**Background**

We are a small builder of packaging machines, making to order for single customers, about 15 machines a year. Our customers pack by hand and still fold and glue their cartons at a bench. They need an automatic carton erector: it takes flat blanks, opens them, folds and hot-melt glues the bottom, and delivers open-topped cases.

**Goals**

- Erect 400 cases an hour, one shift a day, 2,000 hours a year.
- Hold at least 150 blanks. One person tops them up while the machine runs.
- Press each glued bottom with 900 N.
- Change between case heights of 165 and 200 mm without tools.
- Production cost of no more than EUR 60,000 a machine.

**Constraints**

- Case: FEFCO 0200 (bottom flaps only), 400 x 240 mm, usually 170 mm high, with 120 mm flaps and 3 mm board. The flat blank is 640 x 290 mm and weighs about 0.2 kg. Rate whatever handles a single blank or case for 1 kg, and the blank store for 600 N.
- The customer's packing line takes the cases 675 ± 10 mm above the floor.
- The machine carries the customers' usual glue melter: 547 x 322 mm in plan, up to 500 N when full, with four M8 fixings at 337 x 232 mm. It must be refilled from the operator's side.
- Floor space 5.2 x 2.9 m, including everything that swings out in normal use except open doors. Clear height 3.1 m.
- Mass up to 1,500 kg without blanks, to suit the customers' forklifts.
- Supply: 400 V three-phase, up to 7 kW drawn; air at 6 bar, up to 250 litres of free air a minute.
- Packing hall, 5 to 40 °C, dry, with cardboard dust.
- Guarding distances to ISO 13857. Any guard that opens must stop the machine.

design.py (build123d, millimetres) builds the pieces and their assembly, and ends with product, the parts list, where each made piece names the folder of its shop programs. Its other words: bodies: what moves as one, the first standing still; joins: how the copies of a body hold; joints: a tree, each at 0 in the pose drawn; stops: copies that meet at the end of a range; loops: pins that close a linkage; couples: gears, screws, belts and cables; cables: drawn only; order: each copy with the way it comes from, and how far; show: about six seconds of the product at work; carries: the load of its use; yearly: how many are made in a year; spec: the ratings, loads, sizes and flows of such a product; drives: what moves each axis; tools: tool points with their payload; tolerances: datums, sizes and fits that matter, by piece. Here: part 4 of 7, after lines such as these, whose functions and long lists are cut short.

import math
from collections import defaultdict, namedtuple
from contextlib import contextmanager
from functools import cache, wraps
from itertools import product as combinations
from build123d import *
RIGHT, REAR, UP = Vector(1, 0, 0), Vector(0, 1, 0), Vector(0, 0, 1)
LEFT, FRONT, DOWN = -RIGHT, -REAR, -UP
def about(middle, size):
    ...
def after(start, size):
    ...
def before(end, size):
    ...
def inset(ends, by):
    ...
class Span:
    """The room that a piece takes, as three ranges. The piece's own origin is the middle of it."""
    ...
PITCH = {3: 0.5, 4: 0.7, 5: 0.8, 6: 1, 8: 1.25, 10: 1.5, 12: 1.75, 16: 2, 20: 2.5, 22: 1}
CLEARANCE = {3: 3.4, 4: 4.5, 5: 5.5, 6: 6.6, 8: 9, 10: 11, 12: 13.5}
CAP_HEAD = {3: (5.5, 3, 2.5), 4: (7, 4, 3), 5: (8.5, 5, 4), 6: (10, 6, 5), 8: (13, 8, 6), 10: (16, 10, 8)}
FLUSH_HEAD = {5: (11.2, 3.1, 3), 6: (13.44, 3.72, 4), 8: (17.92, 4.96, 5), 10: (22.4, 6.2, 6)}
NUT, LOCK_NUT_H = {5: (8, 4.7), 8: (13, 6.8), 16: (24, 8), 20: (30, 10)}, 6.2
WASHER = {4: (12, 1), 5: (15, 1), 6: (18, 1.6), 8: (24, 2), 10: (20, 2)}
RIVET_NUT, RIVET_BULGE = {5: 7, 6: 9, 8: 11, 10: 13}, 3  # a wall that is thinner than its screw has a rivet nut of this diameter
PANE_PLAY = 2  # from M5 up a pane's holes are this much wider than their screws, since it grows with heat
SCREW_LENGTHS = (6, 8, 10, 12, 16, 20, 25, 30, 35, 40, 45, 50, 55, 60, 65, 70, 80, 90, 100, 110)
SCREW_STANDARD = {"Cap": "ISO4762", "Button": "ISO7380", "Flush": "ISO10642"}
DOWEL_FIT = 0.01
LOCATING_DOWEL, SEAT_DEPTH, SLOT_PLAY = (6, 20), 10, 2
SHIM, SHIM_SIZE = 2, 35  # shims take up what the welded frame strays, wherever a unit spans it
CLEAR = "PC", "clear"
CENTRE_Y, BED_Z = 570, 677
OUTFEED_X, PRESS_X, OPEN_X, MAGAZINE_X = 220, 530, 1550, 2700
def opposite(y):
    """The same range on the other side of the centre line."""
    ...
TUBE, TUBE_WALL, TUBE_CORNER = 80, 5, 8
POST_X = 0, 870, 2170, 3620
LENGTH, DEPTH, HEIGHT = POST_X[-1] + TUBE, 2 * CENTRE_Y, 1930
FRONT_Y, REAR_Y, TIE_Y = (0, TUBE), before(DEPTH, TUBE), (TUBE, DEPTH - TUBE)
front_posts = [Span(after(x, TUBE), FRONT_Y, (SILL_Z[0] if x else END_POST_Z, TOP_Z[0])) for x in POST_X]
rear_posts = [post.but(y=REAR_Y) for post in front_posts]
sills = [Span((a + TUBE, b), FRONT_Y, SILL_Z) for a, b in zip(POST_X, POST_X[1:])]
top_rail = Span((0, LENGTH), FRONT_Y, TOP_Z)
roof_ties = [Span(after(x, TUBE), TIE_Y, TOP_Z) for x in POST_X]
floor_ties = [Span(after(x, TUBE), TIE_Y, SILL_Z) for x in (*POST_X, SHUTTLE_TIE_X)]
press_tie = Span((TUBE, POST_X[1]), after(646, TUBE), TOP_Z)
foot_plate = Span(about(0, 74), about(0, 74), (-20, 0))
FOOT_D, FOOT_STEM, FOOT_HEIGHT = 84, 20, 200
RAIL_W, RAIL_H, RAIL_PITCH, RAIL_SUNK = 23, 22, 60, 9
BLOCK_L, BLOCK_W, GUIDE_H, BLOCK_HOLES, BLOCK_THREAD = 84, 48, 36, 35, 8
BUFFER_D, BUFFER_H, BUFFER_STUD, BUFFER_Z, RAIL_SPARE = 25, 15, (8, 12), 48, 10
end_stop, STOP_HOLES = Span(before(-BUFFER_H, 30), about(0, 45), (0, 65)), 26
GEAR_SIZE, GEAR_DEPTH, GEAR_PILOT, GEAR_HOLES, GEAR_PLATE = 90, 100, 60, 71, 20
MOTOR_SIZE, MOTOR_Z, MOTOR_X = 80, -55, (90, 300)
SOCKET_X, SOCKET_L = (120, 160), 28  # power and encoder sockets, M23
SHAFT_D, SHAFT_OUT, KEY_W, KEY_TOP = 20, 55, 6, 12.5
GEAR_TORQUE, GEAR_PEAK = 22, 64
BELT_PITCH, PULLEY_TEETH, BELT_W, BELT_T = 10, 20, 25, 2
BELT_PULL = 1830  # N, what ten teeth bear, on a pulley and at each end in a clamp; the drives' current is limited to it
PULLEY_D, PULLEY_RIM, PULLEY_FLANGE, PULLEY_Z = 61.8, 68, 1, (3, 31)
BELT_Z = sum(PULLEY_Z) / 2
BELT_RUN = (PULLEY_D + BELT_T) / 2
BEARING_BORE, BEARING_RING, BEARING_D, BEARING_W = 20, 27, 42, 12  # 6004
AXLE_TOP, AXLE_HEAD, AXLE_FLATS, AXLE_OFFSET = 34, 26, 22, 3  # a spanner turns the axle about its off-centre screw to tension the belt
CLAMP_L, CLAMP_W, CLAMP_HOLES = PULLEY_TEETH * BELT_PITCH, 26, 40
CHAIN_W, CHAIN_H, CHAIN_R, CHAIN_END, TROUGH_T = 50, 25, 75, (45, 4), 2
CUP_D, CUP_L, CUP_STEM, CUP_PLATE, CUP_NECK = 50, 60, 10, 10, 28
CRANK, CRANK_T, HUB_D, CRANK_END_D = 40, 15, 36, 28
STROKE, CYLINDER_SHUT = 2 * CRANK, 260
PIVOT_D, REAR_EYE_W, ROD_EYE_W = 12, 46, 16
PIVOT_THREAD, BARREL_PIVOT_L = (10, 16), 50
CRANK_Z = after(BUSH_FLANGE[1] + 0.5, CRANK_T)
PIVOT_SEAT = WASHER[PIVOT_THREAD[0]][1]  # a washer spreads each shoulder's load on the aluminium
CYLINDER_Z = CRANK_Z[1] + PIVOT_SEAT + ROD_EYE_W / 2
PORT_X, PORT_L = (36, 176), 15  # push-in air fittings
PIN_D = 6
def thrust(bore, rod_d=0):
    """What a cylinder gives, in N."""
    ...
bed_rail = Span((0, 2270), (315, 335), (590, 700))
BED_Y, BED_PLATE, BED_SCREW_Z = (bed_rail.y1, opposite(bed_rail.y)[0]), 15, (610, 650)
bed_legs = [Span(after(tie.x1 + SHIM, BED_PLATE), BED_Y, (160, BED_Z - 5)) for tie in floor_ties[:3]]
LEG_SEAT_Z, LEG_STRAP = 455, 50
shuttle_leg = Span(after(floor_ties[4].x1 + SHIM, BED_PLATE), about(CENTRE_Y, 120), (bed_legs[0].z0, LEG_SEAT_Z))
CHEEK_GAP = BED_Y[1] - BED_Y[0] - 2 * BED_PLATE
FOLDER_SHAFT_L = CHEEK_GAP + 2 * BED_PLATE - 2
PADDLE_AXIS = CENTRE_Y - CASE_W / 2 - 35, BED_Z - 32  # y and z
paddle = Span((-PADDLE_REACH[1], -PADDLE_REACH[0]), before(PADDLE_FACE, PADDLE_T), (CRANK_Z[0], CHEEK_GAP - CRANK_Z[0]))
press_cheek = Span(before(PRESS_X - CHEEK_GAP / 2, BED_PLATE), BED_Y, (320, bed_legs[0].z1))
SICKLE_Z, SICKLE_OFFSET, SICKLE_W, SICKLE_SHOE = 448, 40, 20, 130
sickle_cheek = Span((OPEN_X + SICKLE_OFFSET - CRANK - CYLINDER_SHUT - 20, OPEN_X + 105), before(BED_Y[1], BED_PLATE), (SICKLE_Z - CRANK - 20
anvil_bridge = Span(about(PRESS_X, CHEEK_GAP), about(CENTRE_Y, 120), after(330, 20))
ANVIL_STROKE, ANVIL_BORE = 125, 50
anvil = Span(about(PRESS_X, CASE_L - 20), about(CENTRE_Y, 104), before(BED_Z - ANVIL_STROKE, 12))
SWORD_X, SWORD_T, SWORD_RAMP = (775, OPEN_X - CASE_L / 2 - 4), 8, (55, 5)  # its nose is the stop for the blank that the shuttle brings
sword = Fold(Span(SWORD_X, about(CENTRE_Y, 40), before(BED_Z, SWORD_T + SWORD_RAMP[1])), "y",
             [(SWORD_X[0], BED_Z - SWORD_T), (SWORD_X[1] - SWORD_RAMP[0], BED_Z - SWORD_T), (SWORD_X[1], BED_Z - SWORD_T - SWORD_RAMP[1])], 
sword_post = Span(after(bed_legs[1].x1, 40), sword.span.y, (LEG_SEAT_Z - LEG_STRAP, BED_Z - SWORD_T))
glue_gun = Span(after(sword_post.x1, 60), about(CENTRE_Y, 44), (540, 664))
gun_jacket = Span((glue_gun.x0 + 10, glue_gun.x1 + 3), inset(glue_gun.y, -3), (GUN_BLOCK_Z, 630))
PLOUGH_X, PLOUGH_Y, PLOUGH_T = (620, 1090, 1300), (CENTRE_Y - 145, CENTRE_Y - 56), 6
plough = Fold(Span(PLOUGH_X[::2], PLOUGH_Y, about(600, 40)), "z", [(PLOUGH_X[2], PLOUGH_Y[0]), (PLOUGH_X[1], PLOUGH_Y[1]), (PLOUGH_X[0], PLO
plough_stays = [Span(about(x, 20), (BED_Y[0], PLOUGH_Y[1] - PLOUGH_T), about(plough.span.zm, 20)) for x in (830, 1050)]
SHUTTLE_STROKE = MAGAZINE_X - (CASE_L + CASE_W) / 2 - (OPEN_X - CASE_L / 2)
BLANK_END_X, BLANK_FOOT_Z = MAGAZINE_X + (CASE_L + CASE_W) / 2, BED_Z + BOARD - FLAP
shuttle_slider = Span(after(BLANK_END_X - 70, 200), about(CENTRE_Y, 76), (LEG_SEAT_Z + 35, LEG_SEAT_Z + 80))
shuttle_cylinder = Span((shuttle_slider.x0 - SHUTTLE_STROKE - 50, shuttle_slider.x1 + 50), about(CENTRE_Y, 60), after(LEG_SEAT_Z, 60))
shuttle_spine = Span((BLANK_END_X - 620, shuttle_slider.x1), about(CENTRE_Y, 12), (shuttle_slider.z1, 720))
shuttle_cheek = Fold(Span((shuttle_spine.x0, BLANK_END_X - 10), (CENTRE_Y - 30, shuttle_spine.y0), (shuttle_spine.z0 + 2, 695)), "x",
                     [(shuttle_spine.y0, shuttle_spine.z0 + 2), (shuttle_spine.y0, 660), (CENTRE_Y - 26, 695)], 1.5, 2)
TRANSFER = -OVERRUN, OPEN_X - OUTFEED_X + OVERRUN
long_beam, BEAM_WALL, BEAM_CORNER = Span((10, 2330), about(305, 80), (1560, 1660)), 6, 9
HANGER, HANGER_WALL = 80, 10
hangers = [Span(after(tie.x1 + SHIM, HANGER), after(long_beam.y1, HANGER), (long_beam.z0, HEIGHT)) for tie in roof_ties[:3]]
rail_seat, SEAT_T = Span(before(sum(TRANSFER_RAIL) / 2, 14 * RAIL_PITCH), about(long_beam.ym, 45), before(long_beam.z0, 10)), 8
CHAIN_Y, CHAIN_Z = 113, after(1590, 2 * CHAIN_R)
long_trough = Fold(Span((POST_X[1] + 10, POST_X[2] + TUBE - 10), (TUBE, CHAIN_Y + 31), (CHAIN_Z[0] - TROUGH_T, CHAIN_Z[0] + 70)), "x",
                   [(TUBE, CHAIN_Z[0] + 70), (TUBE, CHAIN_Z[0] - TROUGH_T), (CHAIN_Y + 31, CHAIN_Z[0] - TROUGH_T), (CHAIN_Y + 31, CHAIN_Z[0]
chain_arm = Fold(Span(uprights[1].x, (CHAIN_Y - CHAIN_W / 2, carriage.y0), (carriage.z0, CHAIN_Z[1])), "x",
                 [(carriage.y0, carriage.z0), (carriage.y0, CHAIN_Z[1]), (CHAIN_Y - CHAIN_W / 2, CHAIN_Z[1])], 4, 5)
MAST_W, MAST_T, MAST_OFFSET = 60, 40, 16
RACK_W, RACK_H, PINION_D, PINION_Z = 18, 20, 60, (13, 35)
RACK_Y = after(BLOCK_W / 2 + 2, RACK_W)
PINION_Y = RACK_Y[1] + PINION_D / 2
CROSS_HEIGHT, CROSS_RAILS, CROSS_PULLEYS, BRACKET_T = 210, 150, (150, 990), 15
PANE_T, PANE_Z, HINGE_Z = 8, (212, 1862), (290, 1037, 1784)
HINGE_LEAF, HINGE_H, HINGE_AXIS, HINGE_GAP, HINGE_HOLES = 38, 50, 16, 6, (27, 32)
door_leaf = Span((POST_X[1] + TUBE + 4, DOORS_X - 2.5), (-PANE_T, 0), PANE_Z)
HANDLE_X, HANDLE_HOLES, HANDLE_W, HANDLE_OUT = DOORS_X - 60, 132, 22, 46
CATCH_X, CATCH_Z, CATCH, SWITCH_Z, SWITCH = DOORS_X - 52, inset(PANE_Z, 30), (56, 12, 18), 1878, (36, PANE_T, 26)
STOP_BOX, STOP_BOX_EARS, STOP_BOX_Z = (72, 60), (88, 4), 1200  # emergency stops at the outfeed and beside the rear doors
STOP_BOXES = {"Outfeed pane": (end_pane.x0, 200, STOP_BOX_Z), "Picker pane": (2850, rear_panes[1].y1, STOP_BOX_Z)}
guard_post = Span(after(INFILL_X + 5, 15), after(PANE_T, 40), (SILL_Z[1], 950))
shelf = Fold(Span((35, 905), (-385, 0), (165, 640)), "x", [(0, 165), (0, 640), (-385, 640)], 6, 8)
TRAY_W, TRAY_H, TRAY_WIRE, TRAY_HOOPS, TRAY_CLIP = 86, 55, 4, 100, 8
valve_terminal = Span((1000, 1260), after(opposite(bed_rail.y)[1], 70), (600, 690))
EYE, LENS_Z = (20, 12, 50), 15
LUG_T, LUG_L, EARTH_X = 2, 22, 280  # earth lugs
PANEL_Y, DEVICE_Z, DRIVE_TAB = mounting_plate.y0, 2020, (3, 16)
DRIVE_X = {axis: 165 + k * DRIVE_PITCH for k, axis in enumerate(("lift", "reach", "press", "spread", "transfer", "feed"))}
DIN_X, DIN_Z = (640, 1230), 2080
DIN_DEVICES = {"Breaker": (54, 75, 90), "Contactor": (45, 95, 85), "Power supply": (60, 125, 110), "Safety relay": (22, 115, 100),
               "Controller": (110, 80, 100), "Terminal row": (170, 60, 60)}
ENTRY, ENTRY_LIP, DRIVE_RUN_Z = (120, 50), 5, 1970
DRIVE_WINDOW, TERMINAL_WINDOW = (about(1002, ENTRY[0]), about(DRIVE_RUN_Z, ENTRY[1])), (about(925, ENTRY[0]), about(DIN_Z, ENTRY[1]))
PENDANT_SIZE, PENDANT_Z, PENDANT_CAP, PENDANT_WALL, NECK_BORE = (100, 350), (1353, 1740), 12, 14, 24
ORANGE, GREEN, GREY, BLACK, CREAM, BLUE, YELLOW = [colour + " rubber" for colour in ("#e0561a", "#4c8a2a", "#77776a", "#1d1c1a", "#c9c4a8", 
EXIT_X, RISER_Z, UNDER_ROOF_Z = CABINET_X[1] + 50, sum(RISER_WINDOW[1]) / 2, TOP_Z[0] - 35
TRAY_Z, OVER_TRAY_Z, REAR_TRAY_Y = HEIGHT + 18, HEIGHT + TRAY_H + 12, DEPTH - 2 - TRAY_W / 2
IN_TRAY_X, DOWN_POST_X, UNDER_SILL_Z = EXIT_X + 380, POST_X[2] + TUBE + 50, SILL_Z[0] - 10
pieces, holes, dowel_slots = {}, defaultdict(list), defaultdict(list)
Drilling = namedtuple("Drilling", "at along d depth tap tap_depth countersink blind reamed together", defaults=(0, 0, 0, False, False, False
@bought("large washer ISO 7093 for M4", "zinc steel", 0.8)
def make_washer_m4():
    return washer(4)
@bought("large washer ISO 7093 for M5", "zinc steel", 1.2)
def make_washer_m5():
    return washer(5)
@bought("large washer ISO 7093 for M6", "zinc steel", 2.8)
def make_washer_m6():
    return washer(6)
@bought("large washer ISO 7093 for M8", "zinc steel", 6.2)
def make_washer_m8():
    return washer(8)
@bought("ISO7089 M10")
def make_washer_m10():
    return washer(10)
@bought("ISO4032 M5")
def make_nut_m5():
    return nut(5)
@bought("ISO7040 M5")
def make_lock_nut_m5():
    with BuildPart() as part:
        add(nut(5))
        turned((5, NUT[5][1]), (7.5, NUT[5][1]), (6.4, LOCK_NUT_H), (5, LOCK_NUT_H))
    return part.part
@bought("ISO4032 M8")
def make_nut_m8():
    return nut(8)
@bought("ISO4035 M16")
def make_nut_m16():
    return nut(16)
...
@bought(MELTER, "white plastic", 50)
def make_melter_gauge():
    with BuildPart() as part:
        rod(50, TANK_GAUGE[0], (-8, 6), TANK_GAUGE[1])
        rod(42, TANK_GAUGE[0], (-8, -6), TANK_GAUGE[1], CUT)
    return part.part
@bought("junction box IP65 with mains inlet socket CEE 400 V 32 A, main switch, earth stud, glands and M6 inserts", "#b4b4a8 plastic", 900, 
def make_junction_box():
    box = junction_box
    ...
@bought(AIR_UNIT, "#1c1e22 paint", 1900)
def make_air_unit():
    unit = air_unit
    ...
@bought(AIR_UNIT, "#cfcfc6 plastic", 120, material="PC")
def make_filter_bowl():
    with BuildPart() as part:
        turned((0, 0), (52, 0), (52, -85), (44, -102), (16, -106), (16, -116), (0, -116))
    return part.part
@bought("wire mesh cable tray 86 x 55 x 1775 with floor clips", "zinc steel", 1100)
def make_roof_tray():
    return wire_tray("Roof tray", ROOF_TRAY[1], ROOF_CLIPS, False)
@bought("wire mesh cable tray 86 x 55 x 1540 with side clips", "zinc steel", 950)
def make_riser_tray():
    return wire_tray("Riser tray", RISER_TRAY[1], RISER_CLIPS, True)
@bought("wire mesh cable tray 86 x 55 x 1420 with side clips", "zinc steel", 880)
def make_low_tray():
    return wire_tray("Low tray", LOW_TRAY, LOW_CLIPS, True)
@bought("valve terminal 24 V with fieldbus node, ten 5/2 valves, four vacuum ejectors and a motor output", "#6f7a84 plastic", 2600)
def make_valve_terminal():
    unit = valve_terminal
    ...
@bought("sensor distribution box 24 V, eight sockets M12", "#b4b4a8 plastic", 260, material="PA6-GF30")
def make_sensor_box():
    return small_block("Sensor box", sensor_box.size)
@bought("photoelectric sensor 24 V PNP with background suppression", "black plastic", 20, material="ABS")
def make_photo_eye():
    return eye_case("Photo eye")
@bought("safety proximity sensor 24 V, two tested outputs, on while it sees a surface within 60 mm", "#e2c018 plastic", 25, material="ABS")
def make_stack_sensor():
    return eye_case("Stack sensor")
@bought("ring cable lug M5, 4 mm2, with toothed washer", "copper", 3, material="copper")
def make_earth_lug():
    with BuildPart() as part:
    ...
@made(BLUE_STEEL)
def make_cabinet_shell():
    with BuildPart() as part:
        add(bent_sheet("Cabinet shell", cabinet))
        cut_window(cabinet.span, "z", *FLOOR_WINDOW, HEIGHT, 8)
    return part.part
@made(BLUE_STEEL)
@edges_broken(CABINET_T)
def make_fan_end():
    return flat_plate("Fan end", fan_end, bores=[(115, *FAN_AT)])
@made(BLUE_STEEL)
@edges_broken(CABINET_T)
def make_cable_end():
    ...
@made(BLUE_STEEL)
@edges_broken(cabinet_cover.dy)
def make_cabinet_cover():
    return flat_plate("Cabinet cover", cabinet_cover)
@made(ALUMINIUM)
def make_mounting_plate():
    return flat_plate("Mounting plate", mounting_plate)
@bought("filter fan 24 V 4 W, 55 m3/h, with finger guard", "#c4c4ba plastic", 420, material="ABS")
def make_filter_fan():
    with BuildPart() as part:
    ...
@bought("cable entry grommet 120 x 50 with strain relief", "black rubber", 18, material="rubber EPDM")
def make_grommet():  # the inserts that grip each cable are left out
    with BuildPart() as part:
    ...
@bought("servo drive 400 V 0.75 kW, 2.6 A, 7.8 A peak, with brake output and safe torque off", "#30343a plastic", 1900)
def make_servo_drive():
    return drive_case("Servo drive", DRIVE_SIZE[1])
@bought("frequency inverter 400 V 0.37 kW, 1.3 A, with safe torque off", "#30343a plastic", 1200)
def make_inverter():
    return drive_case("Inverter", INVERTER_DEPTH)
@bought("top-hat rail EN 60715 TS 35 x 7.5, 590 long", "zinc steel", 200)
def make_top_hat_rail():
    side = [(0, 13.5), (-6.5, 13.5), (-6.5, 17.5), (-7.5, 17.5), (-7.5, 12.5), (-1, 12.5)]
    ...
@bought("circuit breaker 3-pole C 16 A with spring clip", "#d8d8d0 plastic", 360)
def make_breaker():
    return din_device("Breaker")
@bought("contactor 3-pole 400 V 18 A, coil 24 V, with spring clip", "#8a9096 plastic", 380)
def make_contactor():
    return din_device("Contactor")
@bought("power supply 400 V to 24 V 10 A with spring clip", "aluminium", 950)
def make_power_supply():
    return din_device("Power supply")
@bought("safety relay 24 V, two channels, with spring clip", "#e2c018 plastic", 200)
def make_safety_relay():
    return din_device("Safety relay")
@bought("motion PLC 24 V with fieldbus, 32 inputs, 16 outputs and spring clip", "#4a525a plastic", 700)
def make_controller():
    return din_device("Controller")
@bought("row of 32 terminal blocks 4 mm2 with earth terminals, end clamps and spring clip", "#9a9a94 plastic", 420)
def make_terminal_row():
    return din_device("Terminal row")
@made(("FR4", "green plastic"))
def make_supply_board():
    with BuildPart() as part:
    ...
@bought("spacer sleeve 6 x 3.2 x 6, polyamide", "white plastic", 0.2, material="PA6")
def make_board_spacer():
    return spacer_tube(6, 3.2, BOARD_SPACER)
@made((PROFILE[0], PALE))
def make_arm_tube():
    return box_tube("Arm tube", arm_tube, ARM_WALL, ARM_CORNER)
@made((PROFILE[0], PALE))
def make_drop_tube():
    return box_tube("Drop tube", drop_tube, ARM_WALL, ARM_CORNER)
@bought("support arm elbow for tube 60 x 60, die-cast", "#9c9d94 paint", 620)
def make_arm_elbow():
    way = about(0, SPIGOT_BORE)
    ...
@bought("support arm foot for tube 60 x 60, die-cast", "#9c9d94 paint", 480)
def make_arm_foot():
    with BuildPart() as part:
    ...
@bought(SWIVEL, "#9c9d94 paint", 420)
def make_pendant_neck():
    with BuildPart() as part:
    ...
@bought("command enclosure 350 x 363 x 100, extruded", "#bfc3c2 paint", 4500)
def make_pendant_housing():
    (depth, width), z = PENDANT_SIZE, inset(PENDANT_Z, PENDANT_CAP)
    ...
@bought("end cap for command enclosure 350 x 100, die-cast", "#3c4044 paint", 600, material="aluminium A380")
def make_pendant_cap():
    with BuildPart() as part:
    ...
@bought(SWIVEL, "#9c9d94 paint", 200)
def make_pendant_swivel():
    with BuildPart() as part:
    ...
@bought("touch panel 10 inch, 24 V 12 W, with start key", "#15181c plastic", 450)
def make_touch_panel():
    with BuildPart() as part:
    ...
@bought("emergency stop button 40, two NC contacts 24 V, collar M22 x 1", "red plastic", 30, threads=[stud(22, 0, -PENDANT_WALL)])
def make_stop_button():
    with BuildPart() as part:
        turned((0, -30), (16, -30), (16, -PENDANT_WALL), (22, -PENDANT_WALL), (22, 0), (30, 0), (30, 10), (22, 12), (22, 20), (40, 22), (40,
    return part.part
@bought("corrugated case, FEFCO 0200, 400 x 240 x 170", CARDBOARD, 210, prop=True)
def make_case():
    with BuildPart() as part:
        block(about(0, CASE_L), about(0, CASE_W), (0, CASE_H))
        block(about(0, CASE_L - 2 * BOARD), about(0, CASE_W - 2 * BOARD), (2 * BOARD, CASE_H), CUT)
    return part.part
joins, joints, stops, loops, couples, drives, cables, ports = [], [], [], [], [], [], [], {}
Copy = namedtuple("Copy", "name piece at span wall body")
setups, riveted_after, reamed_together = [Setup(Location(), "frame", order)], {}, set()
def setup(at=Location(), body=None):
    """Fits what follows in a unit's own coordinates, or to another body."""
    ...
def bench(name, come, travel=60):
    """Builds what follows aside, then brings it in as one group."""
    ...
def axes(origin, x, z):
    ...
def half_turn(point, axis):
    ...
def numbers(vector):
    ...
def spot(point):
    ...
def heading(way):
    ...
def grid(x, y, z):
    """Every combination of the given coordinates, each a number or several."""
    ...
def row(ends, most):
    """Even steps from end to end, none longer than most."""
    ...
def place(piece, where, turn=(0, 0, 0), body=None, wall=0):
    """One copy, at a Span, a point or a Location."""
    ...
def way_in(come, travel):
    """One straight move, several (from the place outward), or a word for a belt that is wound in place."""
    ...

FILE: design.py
def step(copies, come, travel=60):
    """One step of the assembly."""
    setups[-1].steps.append({"put": [c.name for c in copies], **way_in(come, travel)})
    ready_for_rivets(copies)
    return copies


def ready_for_rivets(copies):
    """The rivet nuts of these copies are set next, before anything covers their holes."""
    riveted_after.update({copy.name: (setups[-1].steps, setups[-1].steps[-1]) for copy in copies})


def put(piece, where, come, travel=60, **more):
    return step([place(piece, where, **more)], come, travel)[0]


def pointing(point, way):
    """A Location at the point whose z axis is the way."""
    return Location(Plane(Vector(point), z_dir=way))


def join(how, copy, *others):
    joins.extend([copy.name, other.name, how] for other in others)


def drill(copy, point, way, *sizes, **more):
    """Notes a hole for the copy's piece, in that piece's own coordinates."""
    own = copy.at.inverse() * setups[-1].at
    at = (own * Pos(Vector(point))).position
    along = (own * Pos(Vector(point) + way)).position - at
    hole = Drilling(numbers(at), numbers(along), *sizes, **more)
    far = at + along * hole.depth
    if not any(h.d == hole.d and min((Vector(h.at) - p).length for p in (at, far)) < 0.01 for h in holes[copy.piece]):
        holes[copy.piece].append(hole)


def tap(copy, point, way, d, engaged, room, pitch=None):
    """A tapped hole for a thread that enters so far: blind if the room allows, else right through."""
    pitch = pitch or PITCH[d]
    thread = math.ceil(engaged + 2 * pitch)
    depth = math.ceil(thread + 3 * pitch)
    blind = depth + 0.3 * d + 2 < room
    drill(copy, point, way, round(d - pitch + 0.001, 1), depth if blind else room, d, thread if blind else room, blind=blind)


def layer(item, way):
    """A copy and its thickness along the way. A pair gives the thickness; a third item says that the hole is in its outline."""
    if isinstance(item, Copy):
        return item, abs(Vector(item.span.size).dot(way)), True
    return item[0], item[1], len(item) == 2

def fit_rivet_nuts(d, points, way, base):
    name = f"Rivet nut M{d}x{base.wall:g}"
    thread = {"male": False, "d": d, "pitch": PITCH[d], "from": [0, 0, -base.wall - RIVET_BULGE], "to": [0, 0, -base.wall - RIVET_BULGE - d]}
    pieces[name] = {"bought": f"blind rivet nut M{d}, steel, small countersunk head, grip {base.wall:g}", "finish": "zinc steel", "set": True, "threads": [thread]}
    nuts = [place(name, pointing(point, -way), body=base.body) for point in points]
    for point, rivet_nut in zip(points, nuts):
        drill(base, point, way, RIVET_NUT[d], base.wall, countersink=RIVET_NUT[d] + 1)
        join("stake", rivet_nut, base)
    steps, last = riveted_after[base.name]
    steps.insert(steps.index(last) + 1, {"put": [copy.name for copy in nuts], **way_in(-way, base.wall + RIVET_BULGE + d + 2)})


def screws(d, heads, way, *stack, kind="Cap", sunk=0, nuts=False, washer=False, reached=None, engaged=1.5, clearance=None):
    """Screws at the heads' points, driven along the way through the stack and so many diameters into its last copy, or into nuts behind it.
    A washer lies under each nut, or without nuts under each head."""
    layers = [layer(item, way) for item in stack]
    base, room, _ = layers[-1]
    through = layers if nuts else layers[:-1]
    shim = WASHER[d][1] if washer else 0
    grip = sum(thickness for _, thickness, _ in through) - sunk + shim
    room, riveted = base.wall or room, 0 < base.wall < d and not nuts
    panes = [copy for copy, _, _ in through if pieces[copy.piece].get("finish") == CLEAR[1]]
    if riveted:
        length = min(n for n in SCREW_LENGTHS if n >= grip + room + RIVET_BULGE + d)
        fit_rivet_nuts(d, [Vector(head) + way * (grip + sunk - shim) for head in heads], way, base)
    elif nuts or base.wall:
        length = min(n for n in SCREW_LENGTHS if n >= grip + (room if not nuts else LOCK_NUT_H if panes else NUT[d][1]) + PITCH[d])
    else:
        length = min(n for n in SCREW_LENGTHS if n >= grip + engaged * d)
        length = length if length <= grip + room else max(n for n in SCREW_LENGTHS if n <= grip + room)
    name = f"{kind} screw M{d}x{length}"
    pieces[name] = {"bought": f"{SCREW_STANDARD[kind]} M{d}x{length}", "finish": "zinc steel"}
    body = base.body
    for head in heads:
        point = Vector(head)
        if sunk:
            drill(through[0][0], point, way, CAP_HEAD[d][0] + 1, sunk)
        for k, (copy, thickness, drilled) in enumerate(through):
            if drilled:
                hole_d = d + PANE_PLAY if copy in panes and washer and d > 4 else clearance or CLEARANCE[d]
                drill(copy, point, way, hole_d, thickness, countersink=FLUSH_HEAD[d][0] if kind == "Flush" and k == 0 else 0)
            point += way * thickness
        if not nuts and not riveted:
            tap(base, point, way, d, length - grip, room)
    if washer and not nuts:
        step([place(f"Washer m{d}", pointing(head, -way), body=body) for head in heads], [-way * 10, *reached] if reached else -way, 10)
        heads = [Vector(head) - way * shim for head in heads]
    travel = length + sunk + 2
    driven = step([place(name, pointing(Vector(head) + way * sunk, -way), body=body) for head in heads], [-way * travel, *reached] if reached else -way, travel)
    if nuts and washer:
        step([place(f"Washer m{d}", pointing(Vector(head) + way * (grip - shim), way), body=body) for head in heads], way, length - grip + 4)
    if nuts:
        piece = f"Lock nut m{d}" if panes else f"Nut m{d}"
        step([place(piece, pointing(Vector(head) + way * grip, way), body=body) for head in heads], way, length - grip + 2)
    return driven


def dowels(d, length, points, way, *stack):
    """Dowels at the points, driven along the way through the stack, which is reamed together, and pressed into its last copy. In one copy alone they are datum pins."""
    *through, (base, room, _) = [layer(item, way) for item in stack]
    name, room = f"Dowel {d}x{length}", base.wall or room
    pieces[name] = {"bought": f"ISO2338 {d}x{length}"}
    deep, blind, tips = min(2 * d, room), room > 2 * d + 10, []
    for point in map(Vector, points):
        for copy, copy_t, _ in through:
            drill(copy, point, way, d + DOWEL_FIT, copy_t, reamed=True, together=True)
            point += way * copy_t
        drill(base, point, way, d - DOWEL_FIT, deep + 2 if blind else room, blind=blind, reamed=True, together=bool(through))
        tips.append(point + way * deep)
    travel = sum(copy_t for _, copy_t, _ in through) + deep + 2
    reamed_together.update((copy.piece, base.piece) for copy, _, _ in through)
    for dowel in step([place(name, pointing(tip, -way), body=base.body) for tip in tips], -way, travel):
        join("press", dowel, base)


def locate(points, way, holder, mate):
    """Two dowels, pressed along the way into the holder. In its mate the first has a round hole, and the second a slot that points to it."""
    dowels(*LOCATING_DOWEL, points, way, holder)
    hole, slot = map(Vector, points)
    drill(mate, hole, -way, LOCATING_DOWEL[0] + DOWEL_FIT, SEAT_DEPTH, blind=True, reamed=True)
    dowel_slots[mate.piece].append(Plane(mate.at.inverse() * setups[-1].at * axes(slot, hole - slot, -way)))


def shimmed(d, heads, way, item, base, come):
    """Screws through a copy into the frame, each with a slotted shim between the two."""
    seats = [Vector(head) + way * layer(item, way)[1] for head in heads]
    shims = step([place("Shim", axes(seat, come.cross(way), way)) for seat in seats], come, 80)
    screws(d, heads, way, item, (shims[0], SHIM, "slot"), base)


def joint(name, kind, on, moves, at, axis, travel=None, **more):
    joints.append({"name": name, "type": kind, "on": on, "moves": moves, "at": spot(at), "axis": heading(axis), **({"range": list(travel)} if travel else {}), **more})


def stop(name, at, a, b):
    stops.append({"joint": name, "at": at, "between": [a.name, b.name]})


def drive(name, fixed, moving, rated, peak, speed, **more):
    drives.append({"joint": name, "by": [fixed.name, moving.name], "rated": rated, "peak": peak, "speed": speed, **more})


def fit_rail(piece, bases, ends, middles, body, datum=0):
    """A rail along x on the face z = 0 of its bases, against two datum pins on the side of y given. Returns its blocks and its screws' places."""
    base = bases[0]
    if datum:
        dowels(6, 16, grid(inset(ends, 20), datum * (RAIL_W + 6) / 2, 0), DOWN, (base, thickness(base, DOWN)))
    rail = put(piece, (sum(ends) / 2, 0, 0), UP, body=base.body)
    count = int((ends[1] - ends[0] - 40) // RAIL_PITCH) + 1
    xs = [sum(ends) / 2 + RAIL_PITCH * (k - (count - 1) / 2) for k in range(count)]
    share = count // len(bases)
    for k, base in enumerate(bases):
        screws(6, grid(xs[k * share:][:share], 0, RAIL_H), DOWN, (rail, RAIL_H), (base, thickness(base, DOWN)), sunk=RAIL_SUNK)
    return [put("Rail block", (x, 0, 0), RIGHT, ends[1] - x + BLOCK_L, body=body) for x in sorted(middles)], xs


def fit_buffer(base, point, way, room):
    tap(base, point, -way, *BUFFER_STUD, room)
    return put("Buffer", pointing(point, way), way, BUFFER_STUD[1] + 2, body=base.body)


def fit_end_stop(base, x, y, way):
    """A block on the face z = 0 of the base, whose buffer looks along the way and ends at x. Returns the buffer."""
    with setup(axes((x, y, 0), way, UP), base.body):
        with bench("end stop", UP):
            holder = put("End stop", end_stop, UP)
            buffer = fit_buffer(holder, (end_stop.x1, 0, BUFFER_Z), RIGHT, end_stop.dx)
        screws(8, grid(end_stop.xm, about(0, STOP_HOLES), end_stop.z1), DOWN, holder, (base, thickness(base, DOWN)), sunk=9)
    return buffer


def thickness(copy, way):
    """How thick a copy that was placed in the machine's coordinates is along a way of the present set-up."""
    return abs(Vector(copy.span.size).dot(Vector(heading(way))))


def screw_to_block(plate, plate_t, rail_block, middle, kind="Cap", **more):
    """Four screws through a plate that lies on a rail block."""
    screws(6, grid(about(middle, BLOCK_HOLES), about(0, BLOCK_HOLES), GUIDE_H + plate_t), DOWN, (plate, plate_t), (rail_block, BLOCK_THREAD), kind=kind, **more)


def fit_servo(axis, plate, turn):
    """A gearmotor behind a plate whose face is z = 0. Its shaft is a body of its own."""
    with setup(Pos(0, 0, -GEAR_PLATE), plate.body):
        gearbox, motor = place("Gearbox", (0, 0, 0), (0, 0, turn)), place("Servo motor", (0, 0, 0), (0, 0, turn))
        shaft = place("Gearbox shaft", (0, 0, 0), body=axis + " shaft")
        step([gearbox, motor, shaft], DOWN, SHAFT_OUT + 5)
        joint(axis + " shaft", "hinge", plate.body, shaft.body, (0, 0, 0), UP)
        with setup(Rot(Z=turn)):
            ports[axis] = [spot((x, MOTOR_SIZE / 2 + SOCKET_L, MOTOR_Z)) for x in SOCKET_X]
    screws(6, grid(about(0, GEAR_HOLES), about(0, GEAR_HOLES), 0), DOWN, (plate, GEAR_PLATE), (gearbox, 30), kind="Flush")
    return gearbox, shaft


def fit_set_screw(hub, rim, z, piece="Set screw", shaft_d=SHAFT_D):
    """In a large wheel the thread lies at the floor of a wider hole."""
    mouth = min(rim / 2 + 1, 35)
    if mouth < rim / 2:
        drill(hub, (-rim / 2 - 1, 0, z), RIGHT, 9, rim / 2 + 1 - mouth, blind=True)
    depth = mouth - SHAFT_D / 2 + 1
    drill(hub, (-mouth, 0, z), RIGHT, 5, depth, 6, depth)
    put(piece, pointing((-shaft_d / 2 - SET_SCREWS[piece], 0, z), LEFT), LEFT, (rim - SHAFT_D) / 2 + 4, body=hub.body)


def fit_wheel(piece, shaft, rim, z, come=UP, travel=40):
    """A keyed pulley or pinion on a shaft along z, locked by a set screw."""
    wheel = put(piece, (0, 0, 0), come, travel, body=shaft.body)
    fit_set_screw(wheel, rim, z)
    return wheel


def fit_bearing(z, come, inside, outside):
    """A bearing whose outer ring is tight in a wheel. Returns its inner ring."""
    rings = step([place("Bearing inner ring", (0, 0, z), body=inside), place("Bearing outer ring", (0, 0, z), body=outside.body)], come, 40)
    join("press", rings[1], outside)
    return rings[0]


def fit_idler(axis, base, slotted=False):
    """An idler on two bearings, on the face z = 0 of the base. In a slot its screw has a nut.
    The axle is pressed into its upper bearing first, on an anvil under the inner ring. A stepped sleeve then drives axle and outer ring home
    together, while the anvil backs both rings of the lower bearing: no force goes through the balls."""
    with bench("idler", UP, 20):
        idler = put("Idler", (0, 0, 0), UP, body=axis + " idler")
        rings = [fit_bearing(PULLEY_Z[0], DOWN, base.body, idler)]
        with bench("axle", UP, 40):
            rings.append(fit_bearing(PULLEY_Z[1] - BEARING_W, UP, base.body, idler))
            axle = put("Idler axle", (0, 0, 0), UP, 40, body=base.body)
        join("press", axle, *rings)
        put("Support washer", (0, 0, 0), DOWN, 10, body=base.body)
    seat = (base, thickness(base, DOWN), "slot") if slotted else (base, thickness(base, DOWN))
    screws(8, [(0, AXLE_OFFSET, AXLE_TOP)], DOWN, (axle, AXLE_TOP), seat, kind="Flush", nuts=slotted, washer=slotted)
    joint(axis + " idler", "hinge", base.body, idler.body, (0, 0, BELT_Z), UP)
    return idler


def fit_belt_clamp(x, plate, plate_t, way, kind="Cap"):
    """A clamp on the belt's run at +y, screwed to a plate at the height of the rail blocks."""
    clamp = put("Belt clamp", (x, BELT_RUN, 0), [way * 1.5 * CLAMP_L, UP * 120], body=plate.body)
    screws(6, grid(about(x, CLAMP_HOLES), BELT_RUN + 9, GUIDE_H + plate_t), DOWN, (plate, plate_t), (clamp, 30), kind=kind)
    return clamp


def belt_drive(axis, gearbox, shaft, pulley, idler, belt, clamp, speed, sense):
    """The servo turns the pulley, in the sense given, and the belt draws the carriage."""
    lead = BELT_PITCH * PULLEY_TEETH
    couples.append({"follows": axis + " shaft", "drive": axis, "ratio": sense * 360 / lead, "between": [pulley.name, clamp.name], "belt": belt.name})
    couples.append({"follows": axis + " idler", "drive": axis + " shaft", "between": [idler.name, pulley.name], "belt": belt.name})
    drive(axis, gearbox, shaft, round(GEAR_TORQUE * 2000 * math.pi / lead), BELT_PULL, speed, brake=True)


def fit_chain_end(name, base, base_t, point, way):
    """An energy chain's bracket on a sheet. The chain leaves it along the way."""
    with setup(axes(point, way, UP), base.body):
        bracket = put("Chain end", (0, 0, 0), UP, CHAIN_H + 5)
        screws(5, grid(0, about(0, 26), CHAIN_END[1]), DOWN, (bracket, CHAIN_END[1]), (base, base_t), kind="Flush", nuts=True)
    ports[name] = Vector(point) + UP * (CHAIN_H / 2)


def fit_cups(plate, points, way):
    for point in points:
        tap(plate, point, -way, CUP_STEM, CUP_PLATE, thickness(plate, way))
    return [step([place(piece, pointing(point, way), body=plate.body) for piece in ("Cup stem", "Suction cup")], way, 25)[0] for point in points]


def pin_hub(hub, shaft, z, way):
    """A spring pin across a hub and its shaft along z."""
    drill(hub, Vector(0, 0, z) + way * (HUB_D / 2 + 1), -way, PIN_D, HUB_D + 2)
    drill(shaft, Vector(0, 0, z) + way * (SHAFT_D / 2 + 1), -way, PIN_D, SHAFT_D + 2)
    join("press", put("Spring pin", pointing((0, 0, z), way), way, 40, body=shaft.body), hub, shaft)


def fit_cylinder(axis, size, mount, crank, out, speed):
    """The cylinder of a crank that turns about z, on a mount whose face is z = 0. It is drawn run in, or run out."""
    tail, pin = Vector(-CRANK - CYLINDER_SHUT, -CRANK, 0), Vector(STROKE * out - CRANK, -CRANK, CRANK_Z[1])
    case = place(size + " barrel", tail + UP * CYLINDER_Z, body=axis + " barrel")
    piston = place(size + " rod", tail + UP * CYLINDER_Z + RIGHT * (STROKE * out), body=axis + " rod")
    pivots = ("Barrel pivot", tail, mount), ("Rod pivot", pin, crank)
    step([place("Washer m10", point, body=base.body) for _, point, base in pivots], UP, 10)
    step([case, piston], UP, 20)
    for piece, point, base in pivots:
        tap(base, point, DOWN, PIVOT_THREAD[0], CRANK_T, CRANK_T)
        put(piece, point + UP * PIVOT_SEAT, UP, 70, body=base.body)
    joint(axis, "hinge", mount.body, crank.body, (0, 0, 0), UP, (-90, 0) if out else (0, 90))
    joint(axis + " barrel", "hinge", mount.body, case.body, tail + UP * CYLINDER_Z, UP)
    joint(axis + " rod", "slide", case.body, piston.body, tail + UP * CYLINDER_Z + RIGHT * 120, RIGHT, (-STROKE, 0) if out else (0, STROKE))
    loops.append({"between": [piston.body, crank.body], "at": spot(pin + UP * (PIVOT_SEAT + ROD_EYE_W / 2)), "axis": heading(UP)})
    bore, rod_d = CYLINDERS[size]
    ports[axis] = [spot(tail + RIGHT * x + UP * (CYLINDER_Z + bore / 2 + PORT_L)) for x in PORT_X]
    torque = round(thrust(bore, rod_d * out) * CRANK / 1000)
    drive(axis, case, piston, torque, torque, speed)


def fit_mast(axis, head, mast_span, rail, teeth, middles, side, travel, speed, turn):
    """A mast on its head plate. z is out of the plate, x up, and the pinion lies to the side of y given."""
    name = axis.capitalize()
    with setup(Pos(0, side * PINION_Y, 0)):
        gearbox, shaft = fit_servo(axis, head, turn)
        pinion = fit_wheel("Pinion", shaft, PINION_D, sum(PINION_Z) / 2)
    with bench("mast", UP):
        with setup(setups[-1].at.inverse()):
            mast = put(name + " mast", mast_span, UP, body=axis)
        with setup(Location((0, 0, GUIDE_H), (180, 0, 0))):
            blocks, _ = fit_rail(name + " rail", [mast], rail, middles, head.body, -side)
            head_ends = [z - setups[-1].at.position.Z for z in head.span.z]
            buffers = [fit_end_stop(mast, x - end, -side * MAST_OFFSET, way) for x, end, way in zip(head_ends[::-1], travel, (LEFT, RIGHT))]
        y = side * sum(RACK_Y) / 2
        with bench("rack", DOWN):
            bar = put(name + " rack", Span(teeth, about(y, RACK_W), before(GUIDE_H, RACK_H)), DOWN, body=axis)
            locate(grid(inset(teeth, 70), y, GUIDE_H), DOWN, bar, mast)
        screws(6, grid(row(inset(teeth, 40), 210), y, GUIDE_H - RACK_H), UP, bar, (mast, MAST_T), sunk=7)
    with setup(Location((0, 0, GUIDE_H), (180, 0, 0))):
        for rail_block, x in zip(blocks, middles):
            screw_to_block(head, GEAR_PLATE, rail_block, x, "Flush")
    joint(axis, "slide", head.body, axis, (0, 0, GUIDE_H - RAIL_H / 2), RIGHT, travel)
    for end, buffer in zip(travel, buffers):
        stop(axis, end, buffer, head)
    couples.append({"follows": axis + " shaft", "drive": axis, "ratio": round(side * 360 / (math.pi * PINION_D), 4), "between": [pinion.name, bar.name], "unit": True})
    drive(axis, gearbox, shaft, round(GEAR_TORQUE * 2000 / PINION_D), round(GEAR_PEAK * 2000 / PINION_D), speed, brake=True)
    return mast


def cross_axes(span):
    """x runs from the driven pulley to the front, y up, z out of the beam's face."""
    return axes((span.x0, CROSS_PULLEYS[1], span.zm), FRONT, LEFT)


def along_cross(*ys):
    return sorted(CROSS_PULLEYS[1] - y for y in ys)


def fit_cross_beam(axis, name, span, bracket, posts, rails):
    """A cross beam with its drive, idler and rails, built aside and screwed between two posts."""
    with bench(axis, [DOWN * 250, LEFT * 400, FRONT * 1400]):
        beam = put(name + " beam", span, UP)
        with setup(cross_axes(span)):
            gearbox, shaft = fit_servo(axis, beam, 0)
            pulley = fit_wheel("Timing pulley", shaft, PULLEY_D, BELT_Z)
            with setup(Pos(CROSS_PULLEYS[1] - CROSS_PULLEYS[0], 0, 0)):
                idler = fit_idler(axis, beam)
            guides = []
            for piece, ends, middles, body in rails:
                for y, datum in zip(about(0, CROSS_RAILS), (0, -1)):
                    with setup(Pos(0, y, 0)):
                        guides.append(fit_rail(piece, [beam], along_cross(*ends), along_cross(*middles), body, datum)[0])
        ends = [put(name + " bracket", bracket, FRONT), put(name + " bracket", bracket.but(y=opposite(bracket.y)), REAR)]
        for end, y, way in zip(ends, inset(TIE_Y, SHIM), (REAR, FRONT)):
            screws(10, grid(span.xm, y, inset(span.z, 55)), way, end, beam)
    for end, post, y, way in zip(ends, posts, span.y, (FRONT, REAR)):
        shimmed(10, grid(post.span.xm, y, inset(span.z, 25)), way, end, post, RIGHT)
    return beam, ends[0], guides, (gearbox, shaft, pulley, idler)


def fit_hinges(pane, x, heights):
    """Hinges on the pane's left edge. Returns their bases."""
    bases = []
    for z in heights:
        base, leaf = step([place("Hinge base", (x, 0, z), body="frame"), place("Hinge leaf", (x, 0, z), body=pane.body)], FRONT, 20)
        screws(5, grid(x + HINGE_HOLES[0], -HINGE_AXIS, about(z, HINGE_HOLES[1])), REAR, (leaf, HINGE_AXIS - PANE_T), pane, kind="Button", nuts=True, washer=True)
        bases.append(base)
    return bases


def screw_hinges(bases, x, heights, post):
    for base, z in zip(bases, heights):
        screws(5, grid(x - HINGE_HOLES[0], -HINGE_AXIS, about(z, HINGE_HOLES[1])), REAR, (base, HINGE_AXIS), post, kind="Button")


def centred(point, size):
    return Span(*[about(v, s) for v, s in zip(point, size)])


def fit_door(name, post, rail, sill, upside_down, swing):
    """The front left door, with a switch at its top and its foot; the others are the same, turned over."""
    x, heights = door_leaf.x0 - HINGE_GAP, (SWITCH_Z, 2 * door_leaf.zm - SWITCH_Z)[::-1 if upside_down else 1]
    for z, base in zip(heights, (rail, sill)):
        holder = put("Door switch", centred((CATCH_X, -SWITCH[1] / 2, z), SWITCH), FRONT)
        screws(4, grid(about(CATCH_X, 24), -SWITCH[1], z), REAR, holder, base, kind="Button")
    with setup(body=name), bench("door", FRONT):
        leaf = put("Door leaf", door_leaf, UP)
        bases = fit_hinges(leaf, x, HINGE_Z)
        handle = put("Door handle", (HANDLE_X, door_leaf.y0, door_leaf.zm), FRONT)
        screws(6, grid(HANDLE_X, 0, about(door_leaf.zm, HANDLE_HOLES)), FRONT, leaf, (handle, 22), kind="Button", washer=True)
        for z, turn in zip(CATCH_Z, (180, 0)):
            catch = put("Door catch", centred((CATCH_X, door_leaf.y0 - CATCH[1] / 2, z), CATCH), FRONT, turn=(0, turn, 0))
            screws(4, grid(about(CATCH_X, 36), 0, z), FRONT, leaf, catch, kind="Button", washer=True)
    screw_hinges(bases, x, HINGE_Z, post)
    ports[name], ports[name + " foot"] = [Vector(spot((CATCH_X, -SWITCH[1] / 2, z))) + way * (SWITCH[2] / 2) for z, way in zip(heights, (UP, DOWN))]
    joint(name, "hinge", "frame", name, (x, -HINGE_AXIS, door_leaf.zm), DOWN, (0, swing))
    stop(name, 0, leaf, rail)


def fit_earth(name, base, point, way, toward, sheet=0, come=None):
    """An earth lug on bared metal, on a screw of its own: tapped in, or through a sheet with a nut."""
    lug = (put("Earth lug", axes(point, toward, way), come or way, 10), LUG_T, "ring")
    if sheet:
        screws(5, [Vector(point) - way * sheet], way, (base, sheet), lug, kind="Button", nuts=True)
    else:
        screws(5, [Vector(point) + way * LUG_T], -way, lug, (base, base.wall or shelf.thickness), kind="Button")
    ports[name] = Vector(point) + toward * LUG_L + way * 2.5


def fit_tray(piece, at, clips, bases, on_side):
    with setup(at):
        way = FRONT if on_side else DOWN
        tray = put(piece, (0, 0, 0), -way)
        for x, base in zip(clips, bases):
            head = (x, TRAY_CLIP, TRAY_H / 2) if on_side else (x, TRAY_W / 2, TRAY_CLIP)
            screws(5, [head], way, (tray, TRAY_CLIP), (base, 40), kind="Button")


def fit_stop_box(name, pane, point, out):
    """An emergency stop on the outside of a pane; its cable goes in through the pane."""
    depth, (holes_apart, ear_t) = STOP_BOX[1], STOP_BOX_EARS
    with setup(axes(point, UP.cross(out), out)):
        box = put("Stop box", (0, 0, 0), UP)
        screws(5, grid(0, about(0, holes_apart), ear_t), DOWN, (box, ear_t), (pane, PANE_T), kind="Button", nuts=True, washer=True)
        drill(box, (0, 0, ear_t), DOWN, 6, ear_t)
        drill(pane, (0, 0, 0), DOWN, 8, PANE_T)
        tap(box, (0, 0, depth), DOWN, 22, PENDANT_WALL, PENDANT_WALL)
        put("Stop button", (0, 0, depth), UP)
        ports[name] = Vector(spot((0, 0, depth - 30)))


def fit_pane(piece, span, out):
    if piece not in STOP_BOXES:
        return put(piece, span, out)
    with bench(piece.lower(), out):
        pane = put(piece, span, UP)
        fit_stop_box(piece, pane, STOP_BOXES[piece], out)
    return pane


def fit_end_pane(piece, span, posts, way):
    pane = fit_pane(piece, span, -way)
    for post in posts:
        screws(5, grid(span.x[way is LEFT], post.span.ym, HINGE_Z), way, pane, post, kind="Button", washer=True)


def fit_eye(base, point, way, piece="Photo eye"):
    """A sensor that looks along the way, past or through what it is screwed to. Returns where its cable leaves."""
    with setup(axes(point, way.cross(UP), UP), base.body):
        eye = put(piece, centred((0, -EYE[1] / 2, 0), EYE), FRONT, 20)
        screws(3, grid(about(0, 10), -EYE[1], 10 - EYE[2] / 2), REAR, eye, base)
        return Vector(spot((0, -EYE[1] / 2, -EYE[2] / 2)))


def cable(d, finish, *way, bend=5):
    """A cable or hose through corners, bent at each over so many diameters.
    A name among them says which body the next corners ride on; the first of these is the belly of a free loop."""
    body, corners = "frame", []
    for item in way:
        if isinstance(item, str):
            body = item
        else:
            corners.append((body, Vector(item)))
    runs = [b - a for (_, a), (_, b) in zip(corners, corners[1:])]
    room = [run.length * (0.98 if k in (0, len(runs) - 1) else 0.49) for k, run in enumerate(runs)]
    ways = [run.normalized() for run in runs]
    through = [(*corners[0], ways[0])]
    for k, (body, corner) in enumerate(corners[1:-1]):
        lead = min(bend * d, *room[k:k + 2])
        if body == corners[k][0]:
            through += [(body, corner - ways[k] * lead, ways[k]), (body, corner + ways[k + 1] * lead, ways[k + 1])]
    through.append((*corners[-1], ways[-1]))
    cables.append({"d": d, "finish": finish, "through": [[body, numbers(point), numbers(way)] for body, point, way in through]})


def chain_way(axis, way, aside):
    """The corners of what lies in an energy chain, so far aside of its middle, from the fixed bracket to the moving one."""
    fixed, moving = [ports[f"{axis} {end}"] + way.cross(UP) * aside for end in ("trough", "arm")]
    bend, half = fixed + way * ((fixed - moving).dot(way) + CHAIN_END[0] + CHAIN_R), way * (CHAIN_END[0] / 2)
    return [fixed + half, bend, bend + UP * (2 * CHAIN_R), moving + half]


def beside(point, x, y=0):
    return point[0] + x, point[1] + y, point[2]


def jumper(a, b, rise, finish=BLACK):
    """A lead in the cabinet, from the top of one device to the top of another."""
    cable(4, finish, a, (*a[:2], rise), (*b[:2], rise), b)


def from_drive(axis, lane):
    """Out of the underside of a servo drive and through the cabinet's end."""
    y = DRIVE_WINDOW[0][1] - 14 - 13 * lane
    return [(DRIVE_X[axis], y, DEVICE_Z), (DRIVE_X[axis], y, DRIVE_RUN_Z), (EXIT_X + 30, y, DRIVE_RUN_Z)]


def from_terminals(lane):
    """Out of the terminal row and through the cabinet's end."""
    x, y, z = DIN_X[1] - 25 - 15 * lane, TERMINAL_WINDOW[0][1] - 18 - 21 * (lane // 2), DIN_Z + 11 - 22 * (lane % 2)
    return [(x, PANEL_Y - DIN_DEVICES["Terminal row"][1], z), (x, y, z), (EXIT_X + 190 - 18 * lane, y, z)]


def to_front_tray(start, tray_y):
    """On across the roof, to above a lane of the front tray."""
    x, y, _ = start[-1]
    return [*start, (x, y - 250, OVER_TRAY_Z), (x, tray_y, OVER_TRAY_Z)]


def along_front_tray(start, tray_y, x):
    """Along the front tray to the right, and over its wall at x."""
    return [*to_front_tray(start, tray_y), (IN_TRAY_X, tray_y, TRAY_Z), (x - 240, tray_y, TRAY_Z), (x - 120, tray_y, OVER_TRAY_Z), (x, 160, OVER_TRAY_Z)]


def from_valves(outlet, z):
    x = valve_terminal.x0 + 16 + 19 * outlet
    return [(x, valve_terminal.ym, valve_terminal.z0), (x, valve_terminal.ym, z)]


def up_rear_post(lane, x):
    """From the valves up the rear door post, and forward under the roof at x."""
    outlet_x, post_x, post_y = valve_terminal.x0 + 30 * lane, POST_X[1] + 20 * lane, REAR_Y[0] - 14
    return [(outlet_x, valve_terminal.ym, valve_terminal.z1), (outlet_x, valve_terminal.ym, 780), (post_x, post_y, 880),
            (post_x, post_y, UNDER_ROOF_Z), (x, 800, UNDER_ROOF_Z)]


# ==================== The machine, in the order in which it is built
# ---- Frame: the two sides are welded to the ties, then the top rails go on
HALF_TURN = (0, 0, 180)
front, rear, front_sills, rear_sills = [], [], [], []
for side, sill_list, spans, names, come in (
        (front, front_sills, front_posts, ("Front end", "Front shelf", "Front middle", "Front inlet"), FRONT),
        (rear, rear_sills, rear_posts, ("Rear end", "Rear door", "Rear middle", "Rear inlet"), REAR)):
    for k, (span, name) in enumerate(zip(spans, names)):
        if k:
            sill_list.append(put(("Left sill", "Middle sill", "Right sill")[k - 1], sills[k - 1].but(y=span.y), RIGHT,
                                 turn=HALF_TURN if side is rear else (0, 0, 0), wall=TUBE_WALL))
        side.append(put(name + " post", span, RIGHT, wall=TUBE_WALL))
        if k:
            join("weld", sill_list[-1], *side[-2:])
    if side is front:
        floor = [put("Floor tie", span, REAR, wall=TUBE_WALL) for span in floor_ties]
for tie, a, b in zip(floor, (*front, front_sills[2]), (*rear, rear_sills[2])):
    join("weld", tie, a, b)
front_rail = put("Front top rail", top_rail, UP, wall=TUBE_WALL)
rear_rail = put("Rear top rail", top_rail.but(y=REAR_Y), UP, wall=TUBE_WALL)
join("weld", front_rail, *front)
join("weld", rear_rail, *rear)
roof = [put("Pendant tie" if span is roof_ties[3] else "Roof tie", span, UP, 100, wall=TUBE_WALL) for span in roof_ties]
for tie in roof:
    join("weld", tie, front_rail, rear_rail)
press_bar = put("Press tie", press_tie, UP, 100, wall=TUBE_WALL)
join("weld", press_bar, *roof[:2])
guard_upright = put("Guard post", guard_post, UP)
join("weld", guard_upright, front_sills[2])
footed = [side[k] for side in (front, rear) for k in (0, 2, 3)]
foot_plates = []
for post in footed:
    with setup(Pos(post.span.xm, post.span.ym, post.span.z0)):
        foot_plates.append(put("Foot plate", foot_plate, DOWN))
        join("weld", foot_plates[-1], post)
        tap(foot_plates[-1], (0, 0, foot_plate.z0), UP, FOOT_STEM, foot_plate.dz, foot_plate.dz)
ready_for_rivets([*front, *rear, *floor, *roof, front_rail, rear_rail, press_bar])
for post in footed:
    with bench("foot", DOWN, 120):
        put("Levelling foot", (post.span.xm, post.span.ym, 0), UP)
        put("Nut m20", (post.span.xm, post.span.ym, post.span.z0 + foot_plate.z0 - NUT[20][1]), UP, 130)
for rail in (front_rail, rear_rail):
    for x, way in ((0, LEFT), (LENGTH, RIGHT)):
        join("press", put("Tube plug", axes((x, rail.span.ym, rail.span.zm), UP, way), way), rail)
for post in (front[1], rear[1]):
    join("press", put("Tube plug", axes((post.span.xm, post.span.ym, post.span.z0), RIGHT, DOWN), DOWN), post)

# ---- Bed legs
legs = []
for span, tie in zip(bed_legs, floor):
    legs.append(put("Bed leg", span, RIGHT))
    shimmed(10, grid(span.x1, inset(span.y, 60), tie.span.zm), LEFT, legs[-1], tie, UP)
end_leg = put("Shuttle leg", shuttle_leg, RIGHT)
shimmed(10, grid(shuttle_leg.x1, inset(shuttle_leg.y, 25), floor[4].span.zm), LEFT, end_leg, floor[4], UP)

# ---- Long-flap paddles and anvil, built between their cheeks. Each folder has its own axes: z along its shaft from the cheek
ALONG_PIN, ACROSS_PIN = Vector(1, -1, 0).normalized(), Vector(1, 1, 0).normalized()
FOLDER_SHAFT_Z = (CHEEK_GAP - FOLDER_SHAFT_L) / 2
paddle_axes = {"front paddle": axes((press_cheek.x1 + CHEEK_GAP, *PADDLE_AXIS), UP, LEFT),
               "rear paddle": axes((press_cheek.x1, 2 * CENTRE_Y - PADDLE_AXIS[0], PADDLE_AXIS[1]), UP, RIGHT)}
sickle_axes = {"trailing sickle": axes((OPEN_X + SICKLE_OFFSET, sickle_cheek.y0, SICKLE_Z), RIGHT, FRONT),
               "leading sickle": axes((OPEN_X - SICKLE_OFFSET, opposite(sickle_cheek.y)[1], SICKLE_Z), LEFT, REAR)}
bed_rails = [put("Front bed rail", bed_rail, FRONT), put("Rear bed rail", bed_rail.but(y=opposite(bed_rail.y)), REAR)]


def screw_to_bed(copy, xs, sides=(0, 1), zs=BED_SCREW_Z):
    for k in sides:
        screws(8, grid(xs, bed_rails[k].span.y[k], zs), (REAR, FRONT)[k], bed_rails[k], (copy, min(copy.span.dy, 45)))


def dowel_to_bed(copy, xs, sides=(0, 1)):
    for k in sides:
        dowels(6, 30, grid(xs, bed_rails[k].span.y[k], sum(BED_SCREW_Z) / 2), (REAR, FRONT)[k], bed_rails[k], (copy, min(copy.span.dy, 45)))


def fit_cheek(piece, span, come, turn, centres):
    """A cheek with a bush for each of its two shafts, the flanges inside."""
    with bench("cheek", come):
        cheek = put(piece, span, UP, turn=turn)
        for centre in centres:
            join("press", put("Bush", pointing(centre, -come), -come, 25), cheek)
    return cheek


for leg in legs:
    screw_to_bed(leg, leg.span.xm)
with bench("press folders", UP, 400):
    paddle_y = PADDLE_AXIS[0], 2 * CENTRE_Y - PADDLE_AXIS[0]
    left_cheek = fit_cheek("Press cheek", press_cheek, LEFT, (0, 0, 0), grid(press_cheek.x1, paddle_y, PADDLE_AXIS[1]))
    bridge = put("Anvil bridge", anvil_bridge, RIGHT)
    paddle_arms = {}
    for axis, at in paddle_axes.items():
        with bench("paddle", RIGHT), setup(at, axis):
            shaft = put("Folder shaft", (0, 0, FOLDER_SHAFT_Z), UP, turn=(0, 0, 90))
            arms = []
            for z, come in ((paddle.z0, DOWN), (paddle.z1 - CRANK_T, UP)):
                arms.append(put("Paddle arm", (0, 0, z), come))
                pin_hub(arms[-1], shaft, z + CRANK_T / 2, ACROSS_PIN)
            blade = put("Paddle", paddle, REAR)
            for arm, z in zip(arms, inset(paddle.z, CRANK_T / 2)):
                screws(5, grid(inset(paddle.x, 11), paddle.y1, z), FRONT, blade, (arm, 30), kind="Flush")
            paddle_arms[axis] = arms[0]
    right_span = press_cheek.but(x=after(press_cheek.x1 + CHEEK_GAP, BED_PLATE))
    right_cheek = fit_cheek("Press cheek", right_span, RIGHT, HALF_TURN, grid(right_span.x0, paddle_y, PADDLE_AXIS[1]))
    for cheek, x, way in ((left_cheek, press_cheek.x0, RIGHT), (right_cheek, right_span.x1, LEFT)):
        screws(8, grid(x, inset(anvil_bridge.y, 20), anvil_bridge.zm), way, cheek, bridge)
        dowels(6, 24, grid(x, inset(anvil_bridge.y, 40), anvil_bridge.zm), way, cheek, bridge)
    for (axis, at), cheek in zip(paddle_axes.items(), (right_cheek, left_cheek)):
        with setup(at):
            fit_cylinder(axis, "Large", cheek, paddle_arms[axis], 1, 250)
    anvil_at = PRESS_X, CENTRE_Y, anvil_bridge.z1
    anvil_body, anvil_yoke = step([place("Anvil cylinder", anvil_at), place("Anvil yoke", anvil_at, body="anvil")], UP)
    screws(8, grid(about(PRESS_X, 66), about(CENTRE_Y, 44), anvil_bridge.z0), UP, bridge, (anvil_body, 40))
    anvil_plate = put("Anvil", anvil, UP, body="anvil")
    screws(8, grid(about(PRESS_X, 60), about(CENTRE_Y, 40), anvil.z1), DOWN, anvil_plate, (anvil_yoke, 12), kind="Flush")
for cheek in (left_cheek, right_cheek):
    screw_to_bed(cheek, cheek.span.xm)
    dowel_to_bed(cheek, cheek.span.xm)
joint("anvil", "slide", "frame", "anvil", (PRESS_X, CENTRE_Y, anvil.z0 - 60), UP, (0, ANVIL_STROKE))
drive("anvil", anvil_body, anvil_yoke, thrust(ANVIL_BORE), thrust(ANVIL_BORE), 400)

# ---- Short-flap sickles
with bench("sickles", UP, 320):
    sickle_x = about(OPEN_X, 2 * SICKLE_OFFSET)
    rear_cheek = fit_cheek("Sickle cheek", sickle_cheek, REAR, (0, 0, 0), grid(sickle_x, sickle_cheek.y0, SICKLE_Z))
    sickle_cranks = {}
    for axis, at in sickle_axes.items():
        with bench("sickle", FRONT), setup(at, axis):
            shaft = put("Folder shaft", (0, 0, FOLDER_SHAFT_Z), UP)
            pin_hub(put("Sickle", (0, 0, (CHEEK_GAP - CRANK_T) / 2), UP, 270), shaft, CHEEK_GAP / 2, ACROSS_PIN)
            sickle_cranks[axis] = put("Crank", (0, 0, CRANK_Z[0]), DOWN)
            pin_hub(sickle_cranks[axis], shaft, sum(CRANK_Z) / 2, ALONG_PIN)
            pin_hub(put("Collar", (0, 0, CHEEK_GAP - CRANK_Z[1]), UP), shaft, CHEEK_GAP - sum(CRANK_Z) / 2, ALONG_PIN)
    front_span = sickle_cheek.but(x=[2 * OPEN_X - x for x in sickle_cheek.x], y=opposite(sickle_cheek.y))
    front_cheek = fit_cheek("Sickle cheek", front_span, FRONT, HALF_TURN, grid(sickle_x, front_span.y1, SICKLE_Z))
    for (axis, at), cheek in zip(sickle_axes.items(), (rear_cheek, front_cheek)):
        with setup(at):
            fit_cylinder(axis, "Small", cheek, sickle_cranks[axis], 0, 300)
for side, cheek in enumerate((front_cheek, rear_cheek)):
    screw_to_bed(cheek, about(OPEN_X, 150), [side], (610, 670))
    dowel_to_bed(cheek, about(OPEN_X, 180), [side])

# ---- Sword, glue gun and ploughs
with bench("glue gun", UP, 320):
    post = put("Sword post", sword_post, RIGHT)
    gun = put("Glue gun", glue_gun, RIGHT)
    screws(6, grid(sword_post.x0, CENTRE_Y, inset(glue_gun.z, 35)), RIGHT, post, gun)
    join("clamp", put("Gun jacket", gun_jacket, RIGHT), gun)
screws(8, grid(sword_post.x1, CENTRE_Y, (sword_post.z0 + 12, LEG_SEAT_Z - 12)), LEFT, post, legs[1])
blade = put("Sword", sword.span, UP)
screws(6, grid(inset(sword_post.x, 9), CENTRE_Y, BED_Z), DOWN, (blade, SWORD_T), post, kind="Flush")
dowels(6, 16, [(x, y, BED_Z) for x, y in zip(inset(sword_post.x, 7), inset(sword_post.y, 7))], DOWN, (blade, SWORD_T), post)
for rail, at in zip(bed_rails, (Location(), half_turn((0, CENTRE_Y, plough.span.zm), RIGHT))):
    with setup(at):
        with bench("plough", UP if rail is bed_rails[0] else DOWN, 140):
            strip = put("Plough", plough.span, UP)
            stays = [put("Plough stay", span, FRONT) for span in plough_stays]
            for stay in stays:
                screws(6, [(stay.span.xm, PLOUGH_Y[1], stay.span.zm)], FRONT, (strip, PLOUGH_T), stay, kind="Flush")
        for stay in stays:
            screws(6, [(stay.span.xm, bed_rail.y0, stay.span.zm)], REAR, rail, stay, kind="Flush")

# ---- Shuttle
shuttle_body, slider = step([place("Shuttle cylinder", shuttle_cylinder), place("Shuttle slider", shuttle_slider, body="shuttle")], UP)
for leg in (legs[2], end_leg):
    screws(8, grid(leg.span.xm, about(CENTRE_Y, 96), LEG_SEAT_Z + 10), DOWN, (shuttle_body, 10), (leg, 50))
with setup(body="shuttle"):
    with bench("spine", UP):
        spine = put("Shuttle spine", shuttle_spine, UP)
        locate(grid((shuttle_spine.x1 - 35, shuttle_slider.x0 + 25), CENTRE_Y, shuttle_spine.z0), UP, (spine, BLANK_FOOT_Z - shuttle_spine.z0), slider)
    screws(6, grid((BLANK_END_X + 55, shuttle_spine.x1 - 15), CENTRE_Y, BLANK_FOOT_Z), DOWN, (spine, BLANK_FOOT_Z - shuttle_spine.z0), (slider, 19))
    for span, turn, way in ((shuttle_cheek.span, (0, 0, 0), REAR), (shuttle_cheek.span.but(y=opposite(shuttle_cheek.span.y)), HALF_TURN, FRONT)):
        cheek = put("Shuttle cheek", span, -way, turn=turn)
        xs = [span.xm + way.Y * (x + 15) for x in (-270, 0, 270)]
        screws(5, grid(xs, CENTRE_Y - way.Y * (shuttle_spine.dy / 2 + shuttle_cheek.thickness), BLANK_FOOT_Z - 12), way, (cheek, shuttle_cheek.thickness), spine, kind="Button")
joint("shuttle", "slide", "frame", "shuttle", shuttle_slider.middle, LEFT, (0, SHUTTLE_STROKE))
drive("shuttle", shuttle_body, slider, thrust(32), thrust(32), 1000)

# ---- Transfer
trough = put("Long trough", long_trough.span, REAR)
for post in front[1:3]:
    screws(6, [(post.span.xm, TUBE + TROUGH_T, long_trough.span.z1 - 18)], FRONT, (trough, TROUGH_T), post, kind="Button")
fit_chain_end("transfer trough", trough, TROUGH_T, (chain_arm.span.xm + sum(TRANSFER) / 2, CHAIN_Y, CHAIN_Z[0]), RIGHT)
hung = []
for span, tie in zip(hangers, roof):
    hung.append(put("Hanger", span, RIGHT))
    shimmed(8, grid(span.x0 + HANGER_WALL, (span.y0 + 28, span.y1 - 16), tie.span.zm), LEFT, (hung[-1], HANGER_WALL), tie, UP)
with bench("long beam", FRONT):
    beam = put("Long beam", long_beam, UP, wall=BEAM_WALL)
    seats = [put("Rail seat", span, DOWN, wall=SEAT_T) for span in (rail_seat, rail_seat.but(x=after(rail_seat.x1, rail_seat.dx)))]
    join("weld", beam, *seats)
    ready_for_rivets([beam])
